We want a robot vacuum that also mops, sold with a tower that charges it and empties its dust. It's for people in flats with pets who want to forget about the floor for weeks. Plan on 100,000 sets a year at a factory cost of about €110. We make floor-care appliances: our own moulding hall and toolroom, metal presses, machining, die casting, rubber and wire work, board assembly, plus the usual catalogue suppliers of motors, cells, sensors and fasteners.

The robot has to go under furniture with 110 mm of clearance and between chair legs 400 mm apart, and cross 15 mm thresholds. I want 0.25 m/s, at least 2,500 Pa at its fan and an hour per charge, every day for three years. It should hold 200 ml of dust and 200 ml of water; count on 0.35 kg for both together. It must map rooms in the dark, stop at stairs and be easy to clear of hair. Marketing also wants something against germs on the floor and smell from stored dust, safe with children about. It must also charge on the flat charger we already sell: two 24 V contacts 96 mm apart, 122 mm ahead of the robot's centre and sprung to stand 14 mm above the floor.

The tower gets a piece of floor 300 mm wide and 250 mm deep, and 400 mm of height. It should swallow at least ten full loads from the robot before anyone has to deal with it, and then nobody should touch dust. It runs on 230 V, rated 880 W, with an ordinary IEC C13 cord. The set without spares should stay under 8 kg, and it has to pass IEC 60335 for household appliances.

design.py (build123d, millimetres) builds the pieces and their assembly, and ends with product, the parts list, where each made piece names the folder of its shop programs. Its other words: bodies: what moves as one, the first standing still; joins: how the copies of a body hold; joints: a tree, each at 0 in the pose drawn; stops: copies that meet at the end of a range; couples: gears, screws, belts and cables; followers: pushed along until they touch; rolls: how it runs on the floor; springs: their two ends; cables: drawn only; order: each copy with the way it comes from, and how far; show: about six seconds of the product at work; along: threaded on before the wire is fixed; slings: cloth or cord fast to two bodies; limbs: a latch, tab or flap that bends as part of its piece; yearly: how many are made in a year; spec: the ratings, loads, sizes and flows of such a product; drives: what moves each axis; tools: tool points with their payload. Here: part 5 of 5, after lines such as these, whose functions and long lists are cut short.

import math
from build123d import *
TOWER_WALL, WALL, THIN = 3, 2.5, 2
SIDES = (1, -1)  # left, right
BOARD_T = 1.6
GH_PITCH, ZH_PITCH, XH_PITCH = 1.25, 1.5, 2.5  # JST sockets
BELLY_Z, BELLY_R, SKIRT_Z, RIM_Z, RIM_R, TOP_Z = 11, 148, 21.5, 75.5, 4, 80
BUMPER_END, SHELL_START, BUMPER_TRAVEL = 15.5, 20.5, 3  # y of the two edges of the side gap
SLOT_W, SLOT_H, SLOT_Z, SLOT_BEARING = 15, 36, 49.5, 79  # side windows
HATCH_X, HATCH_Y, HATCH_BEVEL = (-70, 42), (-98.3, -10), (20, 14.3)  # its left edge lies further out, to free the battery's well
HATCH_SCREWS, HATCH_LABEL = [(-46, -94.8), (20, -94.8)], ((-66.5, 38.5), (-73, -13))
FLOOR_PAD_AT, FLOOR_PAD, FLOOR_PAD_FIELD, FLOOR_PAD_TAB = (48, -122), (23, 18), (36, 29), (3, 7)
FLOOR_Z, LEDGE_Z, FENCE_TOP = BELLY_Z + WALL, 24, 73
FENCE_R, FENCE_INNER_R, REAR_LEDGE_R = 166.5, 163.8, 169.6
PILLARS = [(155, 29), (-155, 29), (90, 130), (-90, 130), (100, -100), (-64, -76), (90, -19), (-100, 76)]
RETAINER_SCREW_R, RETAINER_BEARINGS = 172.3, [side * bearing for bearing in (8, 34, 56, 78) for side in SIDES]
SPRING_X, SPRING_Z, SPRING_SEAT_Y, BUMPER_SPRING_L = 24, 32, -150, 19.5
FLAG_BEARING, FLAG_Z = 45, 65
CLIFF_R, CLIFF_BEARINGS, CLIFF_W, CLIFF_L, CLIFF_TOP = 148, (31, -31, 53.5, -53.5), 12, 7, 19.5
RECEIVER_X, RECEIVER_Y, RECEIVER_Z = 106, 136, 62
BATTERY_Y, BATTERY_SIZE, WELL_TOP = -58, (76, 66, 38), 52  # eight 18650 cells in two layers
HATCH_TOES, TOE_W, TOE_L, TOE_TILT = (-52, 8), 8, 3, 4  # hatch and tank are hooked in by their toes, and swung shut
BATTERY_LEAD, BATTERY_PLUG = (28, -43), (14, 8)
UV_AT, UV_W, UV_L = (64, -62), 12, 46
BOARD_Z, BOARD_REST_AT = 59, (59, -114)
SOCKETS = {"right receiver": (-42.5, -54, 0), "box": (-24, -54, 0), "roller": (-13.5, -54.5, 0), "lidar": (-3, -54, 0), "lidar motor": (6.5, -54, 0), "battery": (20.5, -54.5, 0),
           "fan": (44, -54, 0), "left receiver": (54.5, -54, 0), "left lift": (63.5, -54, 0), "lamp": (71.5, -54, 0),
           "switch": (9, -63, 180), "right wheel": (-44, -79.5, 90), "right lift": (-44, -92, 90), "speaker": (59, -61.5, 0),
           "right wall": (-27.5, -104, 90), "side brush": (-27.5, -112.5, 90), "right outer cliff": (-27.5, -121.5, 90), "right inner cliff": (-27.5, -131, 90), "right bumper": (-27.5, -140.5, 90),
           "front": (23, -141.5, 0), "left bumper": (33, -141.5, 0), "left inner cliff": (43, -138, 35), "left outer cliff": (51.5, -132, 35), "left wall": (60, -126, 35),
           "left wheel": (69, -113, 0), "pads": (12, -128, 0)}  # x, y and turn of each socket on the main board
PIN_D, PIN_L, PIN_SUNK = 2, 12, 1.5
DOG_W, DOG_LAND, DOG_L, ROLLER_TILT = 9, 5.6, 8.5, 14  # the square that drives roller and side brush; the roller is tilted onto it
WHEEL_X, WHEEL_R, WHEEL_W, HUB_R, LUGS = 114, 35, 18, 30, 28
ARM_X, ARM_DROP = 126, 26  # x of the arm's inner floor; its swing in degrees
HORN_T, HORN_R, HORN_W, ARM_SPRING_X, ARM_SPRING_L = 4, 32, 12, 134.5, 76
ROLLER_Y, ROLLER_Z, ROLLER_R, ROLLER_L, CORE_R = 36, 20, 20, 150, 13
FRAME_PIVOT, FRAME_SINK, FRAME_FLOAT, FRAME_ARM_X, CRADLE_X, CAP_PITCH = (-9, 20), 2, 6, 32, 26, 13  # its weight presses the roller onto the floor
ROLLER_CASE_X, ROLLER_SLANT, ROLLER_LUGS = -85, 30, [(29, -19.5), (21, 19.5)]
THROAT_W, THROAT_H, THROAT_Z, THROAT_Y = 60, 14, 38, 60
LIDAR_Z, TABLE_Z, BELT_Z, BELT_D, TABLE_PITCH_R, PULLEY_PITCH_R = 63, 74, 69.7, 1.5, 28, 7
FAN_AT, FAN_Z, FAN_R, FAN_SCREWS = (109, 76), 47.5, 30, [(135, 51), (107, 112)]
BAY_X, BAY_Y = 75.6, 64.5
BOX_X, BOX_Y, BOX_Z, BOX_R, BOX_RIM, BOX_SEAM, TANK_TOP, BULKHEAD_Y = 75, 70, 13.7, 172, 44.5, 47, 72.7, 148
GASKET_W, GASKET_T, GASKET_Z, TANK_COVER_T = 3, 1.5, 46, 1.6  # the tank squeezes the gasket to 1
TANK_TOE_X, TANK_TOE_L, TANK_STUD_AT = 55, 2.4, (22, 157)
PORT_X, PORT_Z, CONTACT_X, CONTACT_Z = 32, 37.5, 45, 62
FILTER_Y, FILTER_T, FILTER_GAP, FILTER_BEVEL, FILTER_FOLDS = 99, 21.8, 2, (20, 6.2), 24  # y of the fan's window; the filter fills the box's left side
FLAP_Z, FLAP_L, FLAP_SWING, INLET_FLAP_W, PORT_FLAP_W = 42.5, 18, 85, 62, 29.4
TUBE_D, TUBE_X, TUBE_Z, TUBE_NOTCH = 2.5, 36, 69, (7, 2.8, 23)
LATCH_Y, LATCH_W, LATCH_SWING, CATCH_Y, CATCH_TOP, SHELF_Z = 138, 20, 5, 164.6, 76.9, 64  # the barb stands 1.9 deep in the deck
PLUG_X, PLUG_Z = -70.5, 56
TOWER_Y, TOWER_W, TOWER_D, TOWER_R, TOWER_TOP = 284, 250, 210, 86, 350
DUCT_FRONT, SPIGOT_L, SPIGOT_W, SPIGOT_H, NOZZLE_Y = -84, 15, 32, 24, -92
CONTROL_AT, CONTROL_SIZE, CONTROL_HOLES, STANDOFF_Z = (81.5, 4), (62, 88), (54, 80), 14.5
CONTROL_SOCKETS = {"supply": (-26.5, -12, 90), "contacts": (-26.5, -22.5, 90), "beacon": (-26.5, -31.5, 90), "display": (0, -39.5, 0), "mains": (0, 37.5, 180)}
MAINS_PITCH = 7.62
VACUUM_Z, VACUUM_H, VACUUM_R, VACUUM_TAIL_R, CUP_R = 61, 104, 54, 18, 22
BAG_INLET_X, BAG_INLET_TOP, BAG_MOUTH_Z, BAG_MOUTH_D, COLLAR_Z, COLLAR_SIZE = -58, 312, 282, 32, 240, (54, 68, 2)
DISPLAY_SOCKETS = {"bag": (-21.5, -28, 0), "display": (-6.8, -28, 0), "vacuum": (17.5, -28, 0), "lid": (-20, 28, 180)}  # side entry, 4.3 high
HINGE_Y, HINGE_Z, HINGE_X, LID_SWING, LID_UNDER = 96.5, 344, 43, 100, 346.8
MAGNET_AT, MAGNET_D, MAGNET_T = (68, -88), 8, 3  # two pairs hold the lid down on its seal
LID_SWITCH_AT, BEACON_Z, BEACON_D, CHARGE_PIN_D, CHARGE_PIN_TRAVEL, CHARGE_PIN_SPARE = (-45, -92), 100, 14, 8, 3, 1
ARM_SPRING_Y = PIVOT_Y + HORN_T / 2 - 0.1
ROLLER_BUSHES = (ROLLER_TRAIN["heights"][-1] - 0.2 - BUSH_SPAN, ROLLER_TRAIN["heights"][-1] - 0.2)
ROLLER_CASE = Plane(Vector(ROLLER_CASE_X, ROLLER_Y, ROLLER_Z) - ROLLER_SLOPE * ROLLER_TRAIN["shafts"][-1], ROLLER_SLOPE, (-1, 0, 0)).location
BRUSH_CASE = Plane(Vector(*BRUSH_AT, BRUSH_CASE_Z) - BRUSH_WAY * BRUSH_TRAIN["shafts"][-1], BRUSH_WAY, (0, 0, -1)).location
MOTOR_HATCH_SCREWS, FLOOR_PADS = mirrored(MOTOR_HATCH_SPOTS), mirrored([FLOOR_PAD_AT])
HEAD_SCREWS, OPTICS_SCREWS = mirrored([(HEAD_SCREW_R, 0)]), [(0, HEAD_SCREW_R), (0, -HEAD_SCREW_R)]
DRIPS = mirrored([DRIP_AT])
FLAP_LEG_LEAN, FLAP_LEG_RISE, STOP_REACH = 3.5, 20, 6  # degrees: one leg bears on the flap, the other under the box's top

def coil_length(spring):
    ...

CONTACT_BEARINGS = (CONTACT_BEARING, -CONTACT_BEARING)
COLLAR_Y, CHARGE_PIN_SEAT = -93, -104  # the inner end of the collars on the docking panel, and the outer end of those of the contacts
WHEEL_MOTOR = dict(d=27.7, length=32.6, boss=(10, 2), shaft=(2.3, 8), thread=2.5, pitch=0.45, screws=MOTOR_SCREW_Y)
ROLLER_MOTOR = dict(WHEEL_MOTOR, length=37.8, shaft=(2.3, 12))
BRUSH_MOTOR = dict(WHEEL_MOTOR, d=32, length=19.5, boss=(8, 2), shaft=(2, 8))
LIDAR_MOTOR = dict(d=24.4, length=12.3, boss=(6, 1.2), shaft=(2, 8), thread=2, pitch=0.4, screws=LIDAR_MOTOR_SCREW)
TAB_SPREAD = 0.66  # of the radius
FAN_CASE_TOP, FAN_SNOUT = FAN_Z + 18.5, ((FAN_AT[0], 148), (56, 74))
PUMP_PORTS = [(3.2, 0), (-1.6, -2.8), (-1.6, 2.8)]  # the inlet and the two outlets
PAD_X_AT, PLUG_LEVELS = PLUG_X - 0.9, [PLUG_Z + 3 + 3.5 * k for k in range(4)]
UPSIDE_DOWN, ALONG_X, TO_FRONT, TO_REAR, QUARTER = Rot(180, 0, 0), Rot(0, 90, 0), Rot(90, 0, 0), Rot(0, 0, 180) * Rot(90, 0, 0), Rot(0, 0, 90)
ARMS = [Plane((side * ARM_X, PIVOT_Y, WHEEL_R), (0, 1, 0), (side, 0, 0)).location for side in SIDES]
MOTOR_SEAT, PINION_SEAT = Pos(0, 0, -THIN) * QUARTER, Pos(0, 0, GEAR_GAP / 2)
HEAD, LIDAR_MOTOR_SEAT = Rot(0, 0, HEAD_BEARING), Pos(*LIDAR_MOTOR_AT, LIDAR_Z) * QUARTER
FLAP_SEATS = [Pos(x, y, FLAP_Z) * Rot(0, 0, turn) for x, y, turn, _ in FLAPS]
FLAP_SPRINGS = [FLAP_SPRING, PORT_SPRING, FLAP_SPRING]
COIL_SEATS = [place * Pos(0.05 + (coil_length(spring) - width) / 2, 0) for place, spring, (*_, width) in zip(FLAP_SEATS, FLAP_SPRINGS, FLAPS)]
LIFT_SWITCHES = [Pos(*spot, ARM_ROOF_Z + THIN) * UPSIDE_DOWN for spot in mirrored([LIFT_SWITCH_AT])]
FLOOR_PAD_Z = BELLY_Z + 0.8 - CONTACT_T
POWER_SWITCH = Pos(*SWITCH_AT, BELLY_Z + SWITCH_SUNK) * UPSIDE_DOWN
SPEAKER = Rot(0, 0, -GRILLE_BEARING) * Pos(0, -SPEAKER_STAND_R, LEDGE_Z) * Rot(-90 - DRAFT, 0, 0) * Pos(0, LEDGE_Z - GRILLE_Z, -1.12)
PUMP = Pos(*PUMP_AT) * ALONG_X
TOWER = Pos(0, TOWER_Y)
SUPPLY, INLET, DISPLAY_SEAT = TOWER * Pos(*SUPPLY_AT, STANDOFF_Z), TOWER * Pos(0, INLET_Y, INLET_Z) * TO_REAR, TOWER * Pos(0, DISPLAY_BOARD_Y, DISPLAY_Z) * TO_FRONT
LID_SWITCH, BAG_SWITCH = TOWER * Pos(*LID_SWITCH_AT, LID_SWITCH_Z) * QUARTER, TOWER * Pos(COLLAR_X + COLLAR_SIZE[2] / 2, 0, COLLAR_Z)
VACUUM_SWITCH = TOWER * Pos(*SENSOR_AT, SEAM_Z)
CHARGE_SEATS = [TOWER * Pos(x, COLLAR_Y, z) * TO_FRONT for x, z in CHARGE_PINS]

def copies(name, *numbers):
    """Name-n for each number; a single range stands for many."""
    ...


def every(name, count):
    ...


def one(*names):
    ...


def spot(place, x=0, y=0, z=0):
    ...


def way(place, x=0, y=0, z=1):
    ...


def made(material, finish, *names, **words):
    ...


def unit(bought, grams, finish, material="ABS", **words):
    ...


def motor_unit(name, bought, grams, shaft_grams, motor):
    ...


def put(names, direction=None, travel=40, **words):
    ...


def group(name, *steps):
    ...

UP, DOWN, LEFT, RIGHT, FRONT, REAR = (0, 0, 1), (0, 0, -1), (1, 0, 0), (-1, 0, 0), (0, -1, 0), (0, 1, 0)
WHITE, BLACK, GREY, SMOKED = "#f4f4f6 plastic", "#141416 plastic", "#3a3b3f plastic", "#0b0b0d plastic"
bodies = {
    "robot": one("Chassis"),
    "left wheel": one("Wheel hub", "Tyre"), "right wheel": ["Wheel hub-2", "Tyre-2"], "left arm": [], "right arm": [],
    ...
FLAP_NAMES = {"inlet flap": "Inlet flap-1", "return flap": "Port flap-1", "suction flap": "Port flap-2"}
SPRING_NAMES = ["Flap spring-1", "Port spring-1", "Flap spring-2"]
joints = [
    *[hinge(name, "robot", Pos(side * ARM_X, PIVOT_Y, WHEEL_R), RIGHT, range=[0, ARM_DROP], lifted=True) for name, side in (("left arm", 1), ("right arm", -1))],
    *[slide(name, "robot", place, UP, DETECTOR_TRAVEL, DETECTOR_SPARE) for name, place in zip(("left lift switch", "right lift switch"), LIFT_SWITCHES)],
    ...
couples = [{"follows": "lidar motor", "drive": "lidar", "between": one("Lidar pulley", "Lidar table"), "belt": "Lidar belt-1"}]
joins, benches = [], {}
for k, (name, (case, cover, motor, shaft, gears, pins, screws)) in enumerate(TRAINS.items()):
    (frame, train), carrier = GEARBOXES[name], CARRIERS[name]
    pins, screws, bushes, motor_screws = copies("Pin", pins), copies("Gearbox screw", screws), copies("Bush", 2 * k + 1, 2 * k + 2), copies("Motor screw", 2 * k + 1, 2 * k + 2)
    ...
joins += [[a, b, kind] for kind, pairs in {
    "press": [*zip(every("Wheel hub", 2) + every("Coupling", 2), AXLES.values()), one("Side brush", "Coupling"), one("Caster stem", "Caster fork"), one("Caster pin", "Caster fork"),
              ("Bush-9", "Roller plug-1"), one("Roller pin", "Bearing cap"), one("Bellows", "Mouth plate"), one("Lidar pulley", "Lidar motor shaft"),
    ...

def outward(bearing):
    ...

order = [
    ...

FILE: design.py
    group("bumper", put("Bumper"), put("Front window", REAR, 10), put("Side window-1", outward(180 + SLOT_BEARING), 10), put("Side window-2", outward(180 - SLOT_BEARING), 10)),
    group("idle plug", put("Roller plug-1"), put("Bush-9", LEFT, 10)),
    group("cap", put("Bearing cap"), put("Roller pin", RIGHT, 15)),
    group("roller", put("Roller core"), put("@idle plug", LEFT, 20), put("Roller plug-2", RIGHT, 20), put(one("Roller blade", "Bristle row"), UP, 15),
          put(["Roller blade-2", "Bristle row-2"], DOWN, 15), put("@cap", LEFT, 15)),
    group("guard", put("Guard"), put(every("Guard wire", 2), UP, 10), put("Scraper", DOWN, 10), put("Scraper clamp", DOWN, 10), put(every("Scraper screw", 4), DOWN, 15)),
    group("side brush", put(every("Tuft", 3)), put("Side brush", UP, 15)),
    group("tank", put("Tank"), put(every("Drip nozzle", 2), UP, 65), put("Pump", UP, 30), put("Tube seal", UP, 30), put("Box pads", UP, 20), put(every("Charging strip", 2), UP, 20),
          put("Tank cover", UP, 15), put("Fill plug", UP, 10)),
    *[group(name, put(flap), put(spring, way(place, *RIGHT), 12)) for (name, flap), spring, place in zip(FLAP_NAMES.items(), SPRING_NAMES, FLAP_SEATS)],
    group("box", put("Dust box"), put("Filter gasket", path=[[-8, 0, 0], [0, 0, 40]]), *[put(f"@{name}", UP, 25) for name in FLAP_NAMES], put("Box top", UP, 20), put("Box gasket", UP, 10),
          put("Air filter", UP, 40), put("@tank", turn={"at": [0, BOX_Y - 0.2, BOX_SEAM + THIN], "axis": LEFT, "angle": TOE_TILT}, path=[[0, TANK_TOE_L + 0.1, 0], [0, 0, 40]])),
    group("mop", put("Mop plate"), put("Tail roller", UP, 20), put("Hinge pin", LEFT, 20), put("Mop cloth", DOWN, 10)),

    put("Chassis"), put(every("Floor pad", 2), DOWN, 20), put("@caster", DOWN, 40), put("Caster stem", UP, 30), put(every("Cliff sensor", 4), UP, 70), put(one("Speaker", "UV lamp"), UP, 70),
    put(one("Power switch", "Rocker"), DOWN, 25), put(["Front sensor-1", *every("Wall sensor", 2), "Box plug-1"], UP, 45),
    put("@roller unit", UP, 80), put(every("Pivot cap", 2), UP, 60), put(every("Pivot screw", 4), UP, 60),
    put("@left wheel module", UP, 80), put("@right wheel module", UP, 80), put(one("Left housing", "Right housing"), UP, 45), put(every("Housing screw", 6), UP, 50),
    put(one("Detector switch", "Detector plunger"), UP, 30), put(["Detector switch-2", "Detector plunger-2"], UP, 30), put(every("Arm spring", 2), UP, 15),
    put("@brush drive", UP, 70), put(every("Brush drive screw", 2), UP, 55), put(every("Bumper sensor", 2), UP, 20),
    put("@duct", UP, 65), put(every("Duct screw", 2), UP, 55), put(one("Blower", "Blower impeller"), UP, 30), put(every("Blower screw", 2), UP, 35),
    put("@main board", UP, 20), put(every("Board screw", 5), UP, 20), put("@deck", UP, 85), put(every("Deck screw", len(PILLARS)), DOWN, 65),
    put("@lidar", UP, 40), put(every("Lidar screw", 4), UP, 45), put("Button cap", UP, 20), put("Top panel", UP, 30),
    put(every("Bumper spring", 2), FRONT, 30), put("@bumper", FRONT, 200), put("Bumper retainer", DOWN, 25), put(every("Retainer screw", len(RETAINER_BEARINGS)), DOWN, 25),
    put("Battery pad", DOWN, 50), put("Battery", DOWN, 50),

    put("Battery hatch", turn={"at": [0, HATCH_Y[1], BELLY_Z + THIN], "axis": LEFT, "angle": TOE_TILT}, path=[spot(Rot(TOE_TILT, 0, 0), y=-TOE_L - 0.3), [0, 0, -15]]),
    put(one("Left hatch", "Right hatch"), DOWN, 15), put(every("Hatch screw", len(HATCH_SCREWS + MOTOR_HATCH_SCREWS)), DOWN, 20),
    put("@roller", turn={"at": [ROLLER_CASE_X - ROLLER_BUSHES[0] + DOG_LAND - 0.3, ROLLER_Y, ROLLER_Z], "axis": REAR, "angle": ROLLER_TILT},
        path=[spot(Rot(0, ROLLER_TILT, 0), 9), [0, 0, -40]]), put("@guard", DOWN, 20), put("@side brush", DOWN, 15), put("@box", REAR, 110), put("@mop", DOWN, 30),

    group("docking panel", put("Docking panel"), put(one("Charge pin barrel", "Charge pin"), FRONT, 30), put(["Charge pin barrel-2", "Charge pin-2"], FRONT, 30), put("Beacon", REAR, 15)),
    group("bag inlet", put("Bag inlet"), put(["Detector switch-4", "Detector plunger-4"], DOWN, 20)),
    group("chamber", put("Bag chamber"), put(["Riser seal-2", *one("Vacuum switch", "Relief valve", "Grommet")], DOWN, 30),
          put("@bag inlet", UP, 115), put("Chamber seal", UP, 10), put(["Detector switch-3", "Detector plunger-3"], DOWN, 20), put("Display board", FRONT, 15), put(every("Display screw", 2), FRONT, 15)),
    group("bag", put("Dust bag"), put("Bag seal", RIGHT, 15)),
    group("lid", put("Lid"), put(["Lid seal-1", *copies("Magnet", 3, 4)], DOWN, 15)),
    group("upper shell", put("Upper shell"), put("Display lens", FRONT, 10), put(copies("Magnet", 1, 2), UP, 10)),
    group("tower", put("Soleplate"), put(one("Suction elbow", "Return duct"), UP, 60), put("Riser seal", UP, 20), put(every("Foot", 4), DOWN, 10),
          put(one("Power supply", "Control board"), UP, 55), put(every("Base board screw", 8), UP, 55), put("Lower shell", UP, 70), put(every("Soleplate screw", 4), DOWN, 15), put("Mains inlet", REAR, 40),
          put("Partition", UP, 135), put(every("Partition screw", 4), DOWN, 65), put("@docking panel", FRONT, 45), put(every("Panel screw", 2), UP, 135), put(every("Nozzle", 2), FRONT, 20),
          put(every("Sound pad", 2), UP, 130), put("Fan casing", UP, 130), put(every("Casing screw", 3), UP, 135),
          put("Motor cup", UP, 130), put(one("Vacuum motor", "Vacuum rotor"), UP, 125), put("Motor gasket", UP, 30), put("Riser", UP, 130),
          put("@chamber", UP, 35), put(every("Chamber screw", 4), UP, 175), put("@upper shell", UP, 170), put(every("Shell screw", 4), UP, 25),
          put("Carbon filter", UP, 175), put("@bag", UP, 165), put("@lid", UP, 20), put("Hinge pin-2", LEFT, 60), put("Hinge pin-3", RIGHT, 60)),
    put("@tower", REAR, 60)]


def terminal(place, direction=UP, body="robot", pole=(1, 0, 0)):
    """Where a lead ends and which way it leaves; the black core of a pair lies at pole, the red one opposite."""
    return body, Vector(spot(place)), Vector(way(place, *direction)), Vector(way(place, *pole))


def in_tower(place, direction=UP, pole=1):
    return terminal(place, direction, "tower", (pole, 0, 0))


def plug(socket, pole=1, aside=0):
    x, y, turn = SOCKETS[socket]
    return terminal(Pos(x, y, BOARD_Z + BOARD_T) * Rot(0, 0, turn) * Pos(aside, 0), pole=(pole, 0, 0))


def tower_plug(socket, aside=0, pole=1):
    x, y, turn = CONTROL_SOCKETS[socket]
    return in_tower(TOWER * Pos(*CONTROL_AT, STANDOFF_Z + BOARD_T) * Pos(x + aside, y) * Rot(0, 0, turn), pole=pole)


def display_plug(socket, pole=1):
    x, y, turn = DISPLAY_SOCKETS[socket]
    return in_tower(DISPLAY_SEAT * Pos(x, y, BOARD_T + 2.1) * Rot(0, 0, turn) * Pos(0, -4), FRONT, pole)


def box_pad(level):
    pitch = PLUG_LEVELS[1] - PLUG_LEVELS[0]
    return terminal(Pos(PAD_X_AT, BOX_Y + 3.6, PLUG_LEVELS[0] + level * pitch), REAR, "box", (0, 0, pitch / 2))


def motor_tabs(seat, motor, height, direction, body="robot"):
    return terminal(seat * Pos(0, 0, -motor["length"] - height), direction, body, (TAB_SPREAD * motor["d"] / 2, 0, 0))


def detector_tabs(seat, body="robot"):
    return terminal(seat * Pos(0, 0, -4), DOWN, body, (0, 4, 0))


def lead(d, colour, start, end, stubs, *corners, frame=Pos(), core=0):
    """A cable that leaves each terminal straight for the length of its stub, and bends round the corners between. d: a ribbon's thickness."""
    first, last = start[1] + start[3] * core, end[1] + end[3] * core * (-1 if start[3].dot(end[3]) < -0.01 else 1)
    beside = start[3].normalized() * core * 0.55 * d
    points = [first, first + start[2] * stubs[0], *(Vector(spot(frame, *corner)) + beside for corner in corners), last + end[2] * stubs[1], last]
    legs = [b - a for a, b in zip(points, points[1:])]
    turns = [0, *(math.tan(math.radians(a.get_angle(b)) / 2) for a, b in zip(legs, legs[1:])), 0]
    fits = [0.96 * leg.length / max(a + b, 0.01) for leg, a, b in zip(legs, turns, turns[1:])]
    through = [(start[0], points[0], legs[0])]
    for k, corner in enumerate(points[1:-1]):
        reach = max(min(8 * d, fits[k], fits[k + 1]) * turns[k + 1], 0.5)
        through += [(start[0], corner - legs[k].normalized() * reach, legs[k]), (start[0], corner + legs[k + 1].normalized() * reach, legs[k + 1])]
    through.append((end[0], points[-1], legs[-1]))
    if end[0] != start[0]:  # the last bend moves with the terminal
        through[-3:] = [(end[0], *point[1:]) for point in through[-3:]]
    return {"d": d, "finish": f"{colour} plastic", "through": [[body, [round(v, 2) for v in at], [round(v, 3) for v in leg.normalized()]] for body, at, leg in through]}


def pair(d, *route, **words):
    return [lead(d, colour, *route, core=core, **words) for colour, core in (("red", -1), ("black", 1))]


ENCODER_PLUG, CLIFF_PLUG, FENCE_PLUG = MOTOR_SEAT * Pos(0, 9, -WHEEL_MOTOR["length"] - 7), Pos(0, 2.25 - CLIFF_R, CLIFF_TOP + 2.8), Pos(0, 5 - FENCE_INNER_R, FENCE_TOP - 4)
PAD_TAB, STRIP_TAB = Pos(0, FLOOR_PAD[1] / 2 + 1, FLOOR_PAD_Z + FLOOR_PAD_TAB[1]), Pos(0, THIN + 0.6 - BOX_R, TANK_TOP - 6)
PUMP_INLET, *PUMP_OUTLETS = (terminal(PUMP * Pos(*port, 19), UP, "box") for port in PUMP_PORTS)
LIVE, NEUTRAL, EARTH = (in_tower(INLET * Pos(*tab, -32), DOWN) for tab in ((-7, 3), (7, 3), (0, 7)))

# Electrics. Each lead of the robot has a keyed plug, named for its socket on the main board; a sensor's lead is a ribbon of three cores.
# These plugs fit one socket only: "speaker", "lamp" and "lidar" (JST ZH of 2, 3 and 4 pins), "vacuum" (GH of 3), "supply" (XH of 3).
# 14.4 V, 2.5 A at work and 5 A at most: battery ("battery", with its thermistor), 5 A fuse, power switch ("switch"). The switch cuts every drive.
#   Wheel motors: a DRV8870 each, limited to 1 A; "left wheel" and "right wheel" also carry 3.3 V and the two Hall signals of the encoder.
#   Roller motor: DRV8870, 2.2 A ("roller"). Side brush motor: DRV8870, 0.7 A ("side brush"). A shunt at each bridge tells of a jam.
#   Blower: its own driver, 1.8 A, with set point and speed signal ("fan").
# 5 V, 1.2 A, from a TPS5430: lidar coil with data and index ("lidar"), lidar motor by MOSFET ("lidar motor"), pump by MOSFET ("box", across the
#   box's spring pins), UV lamp by MOSFET ("lamp"), loudspeaker by a PAM8302 ("speaker").
# 3.3 V, 0.4 A, from an AMS1117: controller, radio, gyro and buttons; cliff, wall and front sensors on analogue inputs; bumper barriers, lift
#   switches and docking receivers on digital inputs, each by the lead of its name. A lift switch opens when its wheel hangs free; the
#   controller then stops the drives, and a MOSFET of its own cuts the lamp.
# 24 V, 0.8 A for charging: from the strips on the box ("box") or the pads under the floor ("pads") to a BQ24650, which that voltage alone
#   feeds. It wakes a flat pack with 0.1 A, charges with 1 A to 16.76 V, ends at 0.1 A and watches the pack's thermistor.
# 230 V, 3.9 A, from the tower's fused inlet ("mains"): vacuum motor by a relay for 30 A and 1.5 kW motors in its live core, with snubber,
#   X capacitor and varistor, and with earth on its frame; power supply.
# 24 V, 1.25 A, from the power supply ("supply"): charge pins by MOSFET ("contacts"), once the robot has pulled their trickle from 22 V to 7 V;
#   through the lid switch ("lid") and the bag switch ("bag"), the relay's coil, so that either cuts the fan.
# 5 V, 0.1 A, from a TPS5430 on the control board: controller, beacon ("beacon"), lamps, and the vacuum switch ("vacuum") that tells of a full bag.
# All that sits on the bag chamber is plugged into the display board, which one ribbon ("display") links to the control board. The control
#   board's leads are plugged in before the partition, and led up through its holes; their far ends are plugged in from above.
cables = [
    *pair(1.6, plug("battery", 3.75), terminal(Pos(*BATTERY_LEAD, BELLY_Z + THIN + BATTERY_SIZE[2]), pole=(1.2, 0, 0)), (14, 3), (61, -25, 68), (59, -24, 53), (44, -17, 54), (33, -40, 61)),
    *pair(1.6, plug("switch", 2.5), terminal(POWER_SWITCH * Pos(2, 0, -16.5), DOWN, pole=(2, 0, 0)), (12, 17), (-85, 14, 73)),
    *pair(1.3, plug("left wheel", aside=-4), terminal(ARMS[0] * ENCODER_PLUG, DOWN, "left arm"), (13, 8), (85, -99, 70)),
    *pair(1.3, plug("right wheel", aside=-4), terminal(ARMS[1] * ENCODER_PLUG, DOWN, "right arm"), (10, 6), (-54, -69, 72)),
    *pair(1.3, plug("roller", 1.25), motor_tabs(ROLLER_CASE * MOTOR_SEAT, ROLLER_MOTOR, 5, DOWN, "roller frame"), (11, 4), (-26, -44, 69), (-23, -41, 60), (-27, -19, 56)),
    *pair(1, plug("side brush"), motor_tabs(BRUSH_CASE * MOTOR_SEAT, BRUSH_MOTOR, 4, FRONT), (10, 5), (-51, -102, 71)),
    *pair(1, plug("lidar", ZH_PITCH / 2, -ZH_PITCH), terminal(Pos(0, 0, LIDAR_Z - 3), DOWN), (10, 6), (-25, -52, 72), (-24, -44, 59)),
    *pair(1, plug("lidar motor"), motor_tabs(LIDAR_MOTOR_SEAT, LIDAR_MOTOR, 2.5, DOWN), (12, 5), (38, -43, 66), (49, -15, 43)),
    *pair(1.3, plug("fan", aside=-2), terminal(Pos(*FAN_AT) * Pos(0, -16.5, FAN_CASE_TOP + 3.5), FRONT), (12, 10)),
    lead(1.3, "black", plug("box"), terminal(Pos(PLUG_X, BAY_Y - 2.3, PLUG_LEVELS[2]), FRONT), (11, 39)),
    *pair(1, plug("lamp", ZH_PITCH), terminal(Pos(*UV_AT) * Pos(0, 18, FLOOR_Z + 6)), (9, 50)),
    *pair(1, plug("speaker", ZH_PITCH / 2), terminal(SPEAKER * Pos(0, -9, 3.1)), (12, 2), (51, -45, 69), (37, -1, 38)),
    lead(1, "yellow", plug("front"), terminal(Pos(12, 6.4 - FENCE_INNER_R, FENCE_TOP - 4), REAR), (10, 11)),
    lead(1, "yellow", plug("left inner cliff"), terminal(Rot(0, 0, CLIFF_BEARINGS[0]) * CLIFF_PLUG, REAR), (11, 6), (57, -138, 69)),
    lead(1, "yellow", plug("left outer cliff"), terminal(Rot(0, 0, CLIFF_BEARINGS[2]) * CLIFF_PLUG, REAR), (10, 11), (79, -112, 70)),
    lead(1, "yellow", plug("left bumper"), terminal(Rot(0, 0, FLAG_BEARING) * FENCE_PLUG, REAR), (10, 6), (80, -130, 70)),
    lead(1, "yellow", plug("left wall"), terminal(Rot(0, 0, SLOT_BEARING) * FENCE_PLUG, REAR), (9, 3), (140, -43, 73)),
    lead(1, "yellow", plug("left receiver"), terminal(Pos(RECEIVER_X, RECEIVER_Y - 11, RECEIVER_Z), FRONT), (10, 2), (97, 103, 68)),
    *pair(1, plug("left lift"), detector_tabs(LIFT_SWITCHES[0]), (10, 8), (134, -72, 70)),
    lead(1.3, "red", plug("pads"), terminal(Pos(*FLOOR_PADS[0]) * PAD_TAB), (11, 4), (25, -153, 70), (31, -143, 48)),
    lead(1, "yellow", plug("right inner cliff"), terminal(Rot(0, 0, CLIFF_BEARINGS[1]) * CLIFF_PLUG, REAR), (9, 6), (-34, -137, 69), (-53, -137, 25)),
    lead(1, "yellow", plug("right outer cliff"), terminal(Rot(0, 0, CLIFF_BEARINGS[3]) * CLIFF_PLUG, REAR), (11, 5), (-50, -114, 70), (-118, -78, 42)),
    lead(1, "yellow", plug("right bumper"), terminal(Rot(0, 0, -FLAG_BEARING) * FENCE_PLUG, REAR), (11, 8), (-70, -128, 70)),
    lead(1, "yellow", plug("right wall"), terminal(Rot(0, 0, -SLOT_BEARING) * FENCE_PLUG, REAR), (10, 2), (-128, -45, 73)),
    lead(1, "yellow", plug("right receiver"), terminal(Pos(-RECEIVER_X, RECEIVER_Y - 11, RECEIVER_Z), FRONT), (9, 15)),
    *pair(1, plug("right lift"), detector_tabs(LIFT_SWITCHES[1]), (9, 8), (-134, -73, 70)),
    lead(1.3, "black", plug("pads"), terminal(Pos(*FLOOR_PADS[1]) * PAD_TAB), (14, 6), (-13, -156, 67), (-37, -121, 26)),
    # in the box: leads along its dry channel, and silicone tubes
    lead(1, "red", box_pad(3), terminal(Rot(0, 0, CONTACT_BEARINGS[0]) * STRIP_TAB, REAR, "box"), (60, 3), (-72, 154, 68), (37.5, 158, 61.5)),
    lead(1, "black", box_pad(2), terminal(Rot(0, 0, CONTACT_BEARINGS[1]) * STRIP_TAB, REAR, "box"), (48, 6), (-72, 153, 66)),
    *pair(1, box_pad(0.5), terminal(PUMP * Pos(0, 0, -17), DOWN, "box"), (80, 4)),
    lead(TUBE_D, "clear", terminal(Pos(TUBE_X, 130, BOX_SEAM + THIN + 1), UP, "box"), PUMP_INLET, (19, 15), (36, 160.5, 69)),
    lead(TUBE_D, "clear", PUMP_OUTLETS[0], terminal(Pos(*DRIPS[0], BOX_SEAM + THIN + 6), UP, "box"), (6, 9), (37.5, 166.5, 70.5)),
    lead(TUBE_D, "clear", PUMP_OUTLETS[1], terminal(Pos(*DRIPS[1], BOX_SEAM + THIN + 6), UP, "box"), (14, 8), (33, 153, 71)),
    # in the tower
    lead(1.6, "brown", in_tower(SUPPLY * Pos(-34.6, -3, 10)), LIVE, (16, 3)),
    lead(1.6, "blue", in_tower(SUPPLY * Pos(-34.6, 3, 10)), NEUTRAL, (8, 5)),
    lead(2.2, "brown", tower_plug("mains"), LIVE, (24, 10)),
    lead(2.2, "blue", tower_plug("mains", -MAINS_PITCH), NEUTRAL, (16, 23)),
    # these three lie in a loop in the fan casing, so that the motor is wired above it
    lead(2.2, "brown", tower_plug("mains", MAINS_PITCH), in_tower(TOWER * Pos(-5, 38, VACUUM_Z + 25), RIGHT), (18, 22), (43, 60, 40), (40, 72, 68), (2, 74, 64), (-2, 46, 64), (-46, 20, 66), (-44, -20, 66), (-44, -20, 89), (-46, 16, 88), frame=TOWER),
    lead(2.2, "blue", NEUTRAL, in_tower(TOWER * Pos(-5, -38, VACUUM_Z + 25), RIGHT), (10, 16), (37, 59, 35), (33, 70, 74), (4, 71, 66), (1, 45, 61), (-32, 41, 63), (-54, 4, 63), (-42, -32, 64), (-42, -32, 118), (-24, -42, 118), frame=TOWER),
    lead(2.2, "green", EARTH, in_tower(TOWER * Pos(0, 36, VACUUM_Z + 45), REAR), (20, 13), (44, 60, 25), (48, 73, 71), (-2, 80, 68), (-2, 50, 67), (-44, 26, 74), (-44, 26, 118), (-22, 46, 116), frame=TOWER),
    *pair(1.6, tower_plug("supply", pole=XH_PITCH), terminal(SUPPLY * Pos(34.6, 0, 10), UP, "tower", (0, 2, 0)), (15, 8)),
    lead(1.6, "red", tower_plug("contacts"), in_tower(CHARGE_SEATS[0] * Pos(0, 0, -6), DOWN), (13, 3), (76, -25, 42), (87, -27, 57), frame=TOWER),
    lead(1.6, "black", tower_plug("contacts"), in_tower(CHARGE_SEATS[1] * Pos(0, 0, -6), DOWN), (12, 7), (19, -8, 35), (-1, -61, 46), (3, -74, 55), frame=TOWER),
    lead(1, "yellow", tower_plug("beacon"), in_tower(TOWER * Pos(0, COLLAR_Y + 4, BEACON_Z), REAR), (16, 3), (86, -28, 55), frame=TOWER),
    lead(1, "white", tower_plug("display"), display_plug("display"), (10, 30), (84, -28, 64), (50, -74, 140), frame=TOWER),
    # on the bag chamber, plugged into the display board
    *pair(1, display_plug("vacuum", GH_PITCH), detector_tabs(VACUUM_SWITCH * Pos(0, 0, -14) * QUARTER, "tower"), (66, 9), frame=TOWER),
    *pair(1, display_plug("lid"), detector_tabs(LID_SWITCH, "tower"), (10, 12)),
    *pair(1, display_plug("bag"), detector_tabs(BAG_SWITCH, "tower"), (64, 14), (-56, -36, 164), (-56, -36, 196), frame=TOWER)]

SCREW_NAMES = {"TAPPING 2.9x9.5": ("Housing", "Blower", "Deck", "Base board", "Soleplate", "Partition", "Panel", "Casing", "Chamber", "Shell"),
               "TAPPING 2.2x6.5": ("Roller case", "Pivot", "Duct", "Board", "Hood", "Turret", "Lidar", "Display"), "TAPPING 2.2x9.5": ("Gearbox", "Brush drive"),
               "WOOD 2.2x8": ("Retainer", "Hatch", "Scraper"),  # countersunk thread-forming screws for plastics
               "ISO7045 M2.5x4": ("Motor",), "ISO7045 M2x4": ("Lidar motor", "Optics")}
BLOWER = "brushless blower motor 14.4 V 26 W, 15100 rpm, 3000 Pa, with driver and speed signal"
VACUUM = "single-stage vacuum motor 230 V 850 W, 30000 rpm, with thermal cut-out"
DETECTOR, CHARGE_PIN = "detector switch with sprung plunger, snap-in, 30 V 2 A", "spring-loaded charging contact, 24 V 3 A, 4 mm stroke, knurled barrel"
TACT, ROCKER = "tactile switch 6 x 6 x 5, surface mount, 1.6 N", "miniature snap-in rocker switch, 1-pole, 30 V 6 A"


def spring_legs(copy, flap, place, size):
    half, r, leg = (coil_length(size) - size["wire"]) / 2, size["coil_r"], size["leg"]
    return {"copy": copy, "from": ["box", spot(place * Rot(-FLAP_LEG_RISE, 0, 0), -half, -leg, -r)], "to": [flap, spot(place * Rot(FLAP_LEG_LEAN, 0, 0), half, -r, -leg)]}


product = {
    "name": "R1 robot vacuum and mop with emptying tower",
    "yearly": 100000,
    "pieces": {
        **made("ABS", WHITE, "Deck", "Top panel", "Bumper", "Bumper retainer", "Turret", "Upper shell", "Lid", "Chassis", "Battery hatch", "Left hatch", "Right hatch", "Mop plate", "Dust box", "Box top", "Tank", "Tank cover"),
        **made("ABS V0", WHITE, "Lower shell", "Soleplate"),
        **made("ABS V0", BLACK, "Partition", "Fan casing"),
        **made("ABS V0", GREY, "Suction elbow", "Return duct", "Bag chamber"),
        **made("ABS", GREY, "Left housing", "Right housing", "Wheel hub", "Brush case", "Brush cover", "Roller frame", "Roller case", "Roller cover", "Roller core", "Roller plug", "Guard", "Scraper clamp", "Mouth plate",
               "Left arm", "Right arm", "Arm cover", "Lidar base", "Lidar table", "Fan duct", "Inlet flap", "Port flap", "Bag inlet"),
        **made("ABS", "#e8552c plastic", "Lidar hood"),
        **made("PC", "#c9cacf plastic", "Button cap"),
        **made("PC", SMOKED, "Front window", "Side window", "Display lens", "Docking panel"),
        **made("acetal (POM)", "#eeeae0 plastic", "Pinion", "Brush pinion", "Cluster gear", "Last cluster gear", "Idler gear", "Output gear", "Brush gear", "Coupling", "Lidar pulley"),
        **made("acetal (POM)", GREY, "Pivot cap", "Bearing cap", "Caster fork", "Caster roller", "Tail roller"),
        **made("TPE", "#2b2c2f rubber", "Tyre", "Roller blade", "Scraper"),
        **made("TPE", "#dcdde0 rubber", "Side brush"),
        **made("silicone", "#2b2c2f rubber", "Bellows", "Nozzle", "Fill plug", "Tube seal"),
        **made("rubber EPDM", "black rubber", "Motor cup", "Motor gasket"),
        **made("foam", "#303033 foam", "Battery pad", "Filter seal", "Filter gasket", "Box gasket", "Fan seal", "Lid seal", "Chamber seal", "Bag seal", "Riser seal", "Sound pad"),
        **made("fabric", "#b9bcc2 fabric", "Mop cloth"),
        **made("PVC", GREY, "Riser"),
        **made("cold-heading steel C10C", "nickel", "Wheel axle", "Short axle", "Caster stem"),
        **made("spring steel", "steel", "Arm spring", "Bumper spring"),
        **made("stainless steel 304", "stainless steel", "Guard wire"),
        **made("stainless spring steel 301", "stainless steel", "Flap spring", "Port spring", flexible=True),
        **made("brass C260", "nickel", "Charging strip", "Floor pad"),
        **made("aluminium 5052-H32", "aluminium", "Turret disc"),
        **made("FR4", "green circuit board", "Main board", "Control board", "Display board"),
        **{f"{name} screw": {"bought": size} for size, names in SCREW_NAMES.items() for name in names},
        "Pin": {"bought": f"ISO2338 {PIN_D}x{PIN_L}"}, "Foot": {"bought": "FOOT 10x3"}, "Magnet": {"bought": f"MAGNET {MAGNET_D}x{MAGNET_T}"},
        **{f"{name} pin": unit(f"stainless pin {size}, knurled at one end", grams, "stainless steel", "stainless steel 304")
           for name, size, grams in (("Hinge", "2 x 12", 0.3), ("Caster", "2.5 x 24", 0.9), ("Roller", "5 x 12", 1.9))},
        "Bearing outer ring": {"bought": "BEARING 6804"}, "Bearing inner ring": {"bought": "BEARING 6804"},
        "Bush": unit("sintered bronze bush 5 x 9 x 5", 1.45, "bronze", "sintered bronze"),
        **motor_unit("Wheel motor", "brushed DC motor 365, 12 V, 6000 rpm, stall 1.6 A, with Hall encoder and knurled shaft", 58, 4, WHEEL_MOTOR),
        **motor_unit("Brush motor", "flat brushed DC motor 500, 12 V, 5600 rpm, stall 0.6 A, with knurled shaft", 45, 0.3, BRUSH_MOTOR),
        **motor_unit("Roller motor", "small brushed DC motor 385, 12 V, 9500 rpm, with knurled shaft", 75.2, 0.48, ROLLER_MOTOR),
        **motor_unit("Lidar motor", "small brushed DC motor 300, 6 V, 5000 rpm, with knurled shaft", 21.6, 0.24, LIDAR_MOTOR),
        "Lidar belt": unit("round drive belt 1.5 mm, endless, 200 long", 0.4, "black rubber", "rubber"),
        "Lidar optics": unit("laser triangulation module 5 V 1.5 W, class 1, with induction coil and infrared link", 28, SMOKED,
                             threads=[{"male": False, "d": 2, "pitch": 0.4, "from": [x, y, TABLE_Z + THIN], "to": [x, y, TABLE_Z + THIN + 3.5]} for x, y in OPTICS_SCREWS]),
        "Lidar coupler": unit("induction coil 5 V 2 W with infrared receiver and index sensor", 4, BLACK),
        "Blower": unit(BLOWER, 125, BLACK), "Blower impeller": unit(BLOWER, 25, GREY),
        "Battery": unit("lithium-ion battery pack 14.4 V 5200 mAh, 8 cells 18650, with protection, thermistor and socket", 400, "#2d62b5 plastic", "cells in shrink sleeve"),
        "Cliff sensor": unit("infrared cliff sensor 3.3 V, snap-in", 1.5, SMOKED), "Front sensor": unit("infrared obstacle sensor 3.3 V", 8, SMOKED),
        "Wall sensor": unit("infrared wall sensor 3.3 V", 4, SMOKED), "Bumper sensor": unit("slotted light barrier 3.3 V", 1.5, BLACK),
        "Docking receiver": unit("infrared receiver 38 kHz, 3.3 V", 0.5, SMOKED),
        "Detector switch": unit(DETECTOR, 0.8, BLACK), "Detector plunger": unit(DETECTOR, 0.05, "red plastic"),
        "Button switch": unit(TACT, 0.25, BLACK), "Switch button": unit(TACT, 0.03, GREY),
        "Power switch": unit(ROCKER, 1.4, BLACK), "Rocker": unit(ROCKER, 0.5, "red plastic"),
        "UV lamp": unit("UV-C LED module 5 V 1 W with current regulator and quartz window", 8, GREY),
        "Speaker": unit("voice loudspeaker 28 mm, 8 ohm 0.5 W", 5.5, "zinc steel", "steel"),
        "Tuft": unit("tuft of nylon bristles 0.15", 0.3, "#b9babd plastic", "PA6", flexible=True),
        "Bristle row": unit("strip brush of nylon bristles 0.12", 2.5, "#8b8d92 plastic", "PA6"),
        "Air filter": unit("pleated HEPA filter 74 x 29 x 22, 300 cm2 of paper, with pre-filter mesh", 16, "white paper", "paper"),
        "Pump": unit("micro diaphragm water pump 5 V 0.5 W with check valve and twin outlet", 9, "zinc steel"),
        "Drip nozzle": unit("snap-in drip nozzle for tube 1.5 x 2.5", 0.3, WHITE, "acetal (POM)"),
        "Box pads": unit("4-pole pad connector, 2 A", 0.6, BLACK), "Box plug": unit("4-pole spring-pin connector, 2 A", 1.2, BLACK),
        "Vacuum motor": unit(VACUUM, 850, "zinc steel", "steel"), "Vacuum rotor": unit(VACUUM, 330, "aluminium", "steel"),
        "Power supply": unit("open frame power supply 230 V to 24 V, 1.25 A, 30 W", 68, "green circuit board", "circuit board"),
        "Mains inlet": unit("IEC appliance inlet C14, 10 A, with fuse T 6.3 A, snap-in, 2 mm panel", 17, BLACK, "PA6"),

        "Carbon filter": unit("open-cell foam disc 62 x 8 with activated carbon", 5, "#303033 foam", "foam"), "Beacon": unit("infrared docking beacon 5 V", 3, SMOKED),
        "Vacuum switch": unit("snap-in vacuum switch, closes at 12 kPa, 30 V 0.1 A", 6, BLACK), "Grommet": unit("rubber grommet for a 5 mm hole in a 1.5 mm wall, bore 3", 0.2, "black rubber", "rubber"),
        "Relief valve": unit("snap-in vacuum relief valve, opens at 14 kPa, 13 mm bore", 8, GREY, "acetal (POM)"),
        "Charge pin barrel": unit(CHARGE_PIN, 5, "brass", "brass"), "Charge pin": unit(CHARGE_PIN, 2, "nickel", "brass"),
        "Dust bag": unit("nonwoven dust bag 3 l with card collar", 35, "white fabric", "fabric")},
    "bodies": bodies, "joins": joins, "joints": joints, "couples": couples,
    "slings": [["Bellows-1", "robot", "roller frame"]],  # its sleeve is stretched over the throat, and its fold follows the frame
    "limbs": [{"name": "box latch", "of": "Tank cover-1", "box": [[-LATCH_W / 2 - 0.5, LATCH_Y, SHELF_Z - 1], [LATCH_W / 2 + 0.5, BOX_R + 1, TOP_Z]],
               "at": [0, LATCH_Y, TANK_TOP + TANK_COVER_T / 2], "axis": RIGHT, "range": [0, LATCH_SWING]}],
    "stops": [{"joint": joint, "at": at, "between": between} for joint, ends, between in [
        ("left arm", (0, ARM_DROP), one("Left arm", "Left housing")), ("right arm", (0, ARM_DROP), one("Right arm", "Right housing")),
        ("roller frame", (-FRAME_SINK,), one("Roller frame", "Chassis")), ("roller frame", (FRAME_FLOAT,), one("Roller frame", "Lidar base")),
        ("bumper.slide", (0, BUMPER_TRAVEL), one("Bumper retainer", "Chassis")), ("lid", (0, LID_SWING), one("Lid", "Upper shell")),
        *[(name, (at,), [flap, stop]) for name, flap in FLAP_NAMES.items() for at, stop in ((0, "Dust box-1"), (FLAP_SWING, "Box top-1"))]] for at in ends],
    "followers": [{"joint": joint, "between": between, "toward": 1} for joint, between in [
        ("left lift switch", one("Detector plunger", "Arm cover")), ("right lift switch", ["Detector plunger-2", "Arm cover-2"]), ("lid switch", ["Detector plunger-3", "Lid-1"]),
        ("bag switch", ["Detector plunger-4", "Dust bag-1"]), ("left charge pin", ["Charge pin-1", "Charging strip-1"]), ("right charge pin", ["Charge pin-2", "Charging strip-2"])]],
    "springs": [
        *[{"copy": f"Arm spring-{n}", "from": [arm, [side * ARM_SPRING_X, ARM_SPRING_Y, WHEEL_R + HORN_R]], "to": ["robot", [side * ARM_SPRING_X, ARM_SPRING_Y + ARM_SPRING_L, WHEEL_R + HORN_R]]}
          for n, arm, side in ((1, "left arm", 1), (2, "right arm", -1))],
        *[{"copy": f"Bumper spring-{n}", "from": ["robot", [side * SPRING_X, SPRING_SEAT_Y, SPRING_Z]], "to": ["bumper", [side * SPRING_X, SPRING_SEAT_Y - BUMPER_SPRING_L, SPRING_Z]]}
          for n, side in enumerate(SIDES, 1)],
        *map(spring_legs, SPRING_NAMES, FLAP_NAMES, COIL_SEATS, FLAP_SPRINGS)],
    "rolls": {"along": FRONT, "wheels": [["left wheel", "Tyre-1"], ["right wheel", "Tyre-2"], ["caster roller", "Caster roller-1"], ["tail roller", "Tail roller-1"]]},
    "drives": [
        *[{"joint": name, "by": [f"Wheel motor-{n}", f"Wheel motor shaft-{n}"], "rated": 0.15, "peak": 0.6, "speed": 490} for n, name in ((1, "left wheel"), (2, "right wheel"))],
        {"joint": "side brush", "by": one("Brush motor", "Brush motor shaft"), "rated": 0.04, "peak": 0.18, "speed": 960},
        {"joint": "roller", "by": one("Roller motor", "Roller motor shaft"), "rated": 0.05, "peak": 0.12, "speed": 6300},
        {"joint": "lidar", "by": one("Lidar motor", "Lidar motor shaft"), "rated": 0.002, "peak": 0.006, "speed": 1800},
        {"joint": "fan", "by": one("Blower", "Blower impeller"), "rated": 0.012, "peak": 0.016, "speed": 90600},
        {"joint": "tower fan", "by": one("Vacuum motor", "Vacuum rotor"), "rated": 0.17, "peak": 0.5, "speed": 180000}],
    "tools": [{"on": "Dust box-1", "at": [0, FILTER_Y, BOX_SEAM], "payload_kg": 0.35}],  # water and dust
    "order": order, "cables": cables,
    "show": [{"light": True, "move": {"tower fan": 1440, "suction flap": FLAP_SWING, "return flap": FLAP_SWING}, "seconds": 1},
             {"move": {"suction flap": 0, "return flap": 0, "inlet flap": FLAP_SWING, "lidar": 360, "fan": 720}, "seconds": 0.5},
             {"move": {"roll": 300, "dock": 300, "side brush": -1080, "roller": -2880, "lidar": 1800, "fan": 3600, "lid": LID_SWING}, "seconds": 2.5, "steady": True},
             {"move": {"roll": 0, "dock": 0, "side brush": -1800, "roller": -5040, "lidar": 2880, "fan": 5760, "lid": 0}, "seconds": 2, "steady": True}],
    "spec": {"size": [None, None, TOWER_TOP], "volts": 230, "watts": 880,
             "grams": 7100,
             "flows": [{"of": "air", "in": [0, THROAT_Y - 4, THROAT_Z], "out": [FAN_SNOUT[0][1] - 2, sum(FAN_SNOUT[1]) / 2, FAN_Z + 9], "open": {"inlet flap": FLAP_SWING}},
                       {"of": "air", "in": spot(TOWER, -PORT_X, NOZZLE_Y, PORT_Z), "out": spot(TOWER, BAG_INLET_X - 3, 0, BAG_MOUTH_Z)}]}}
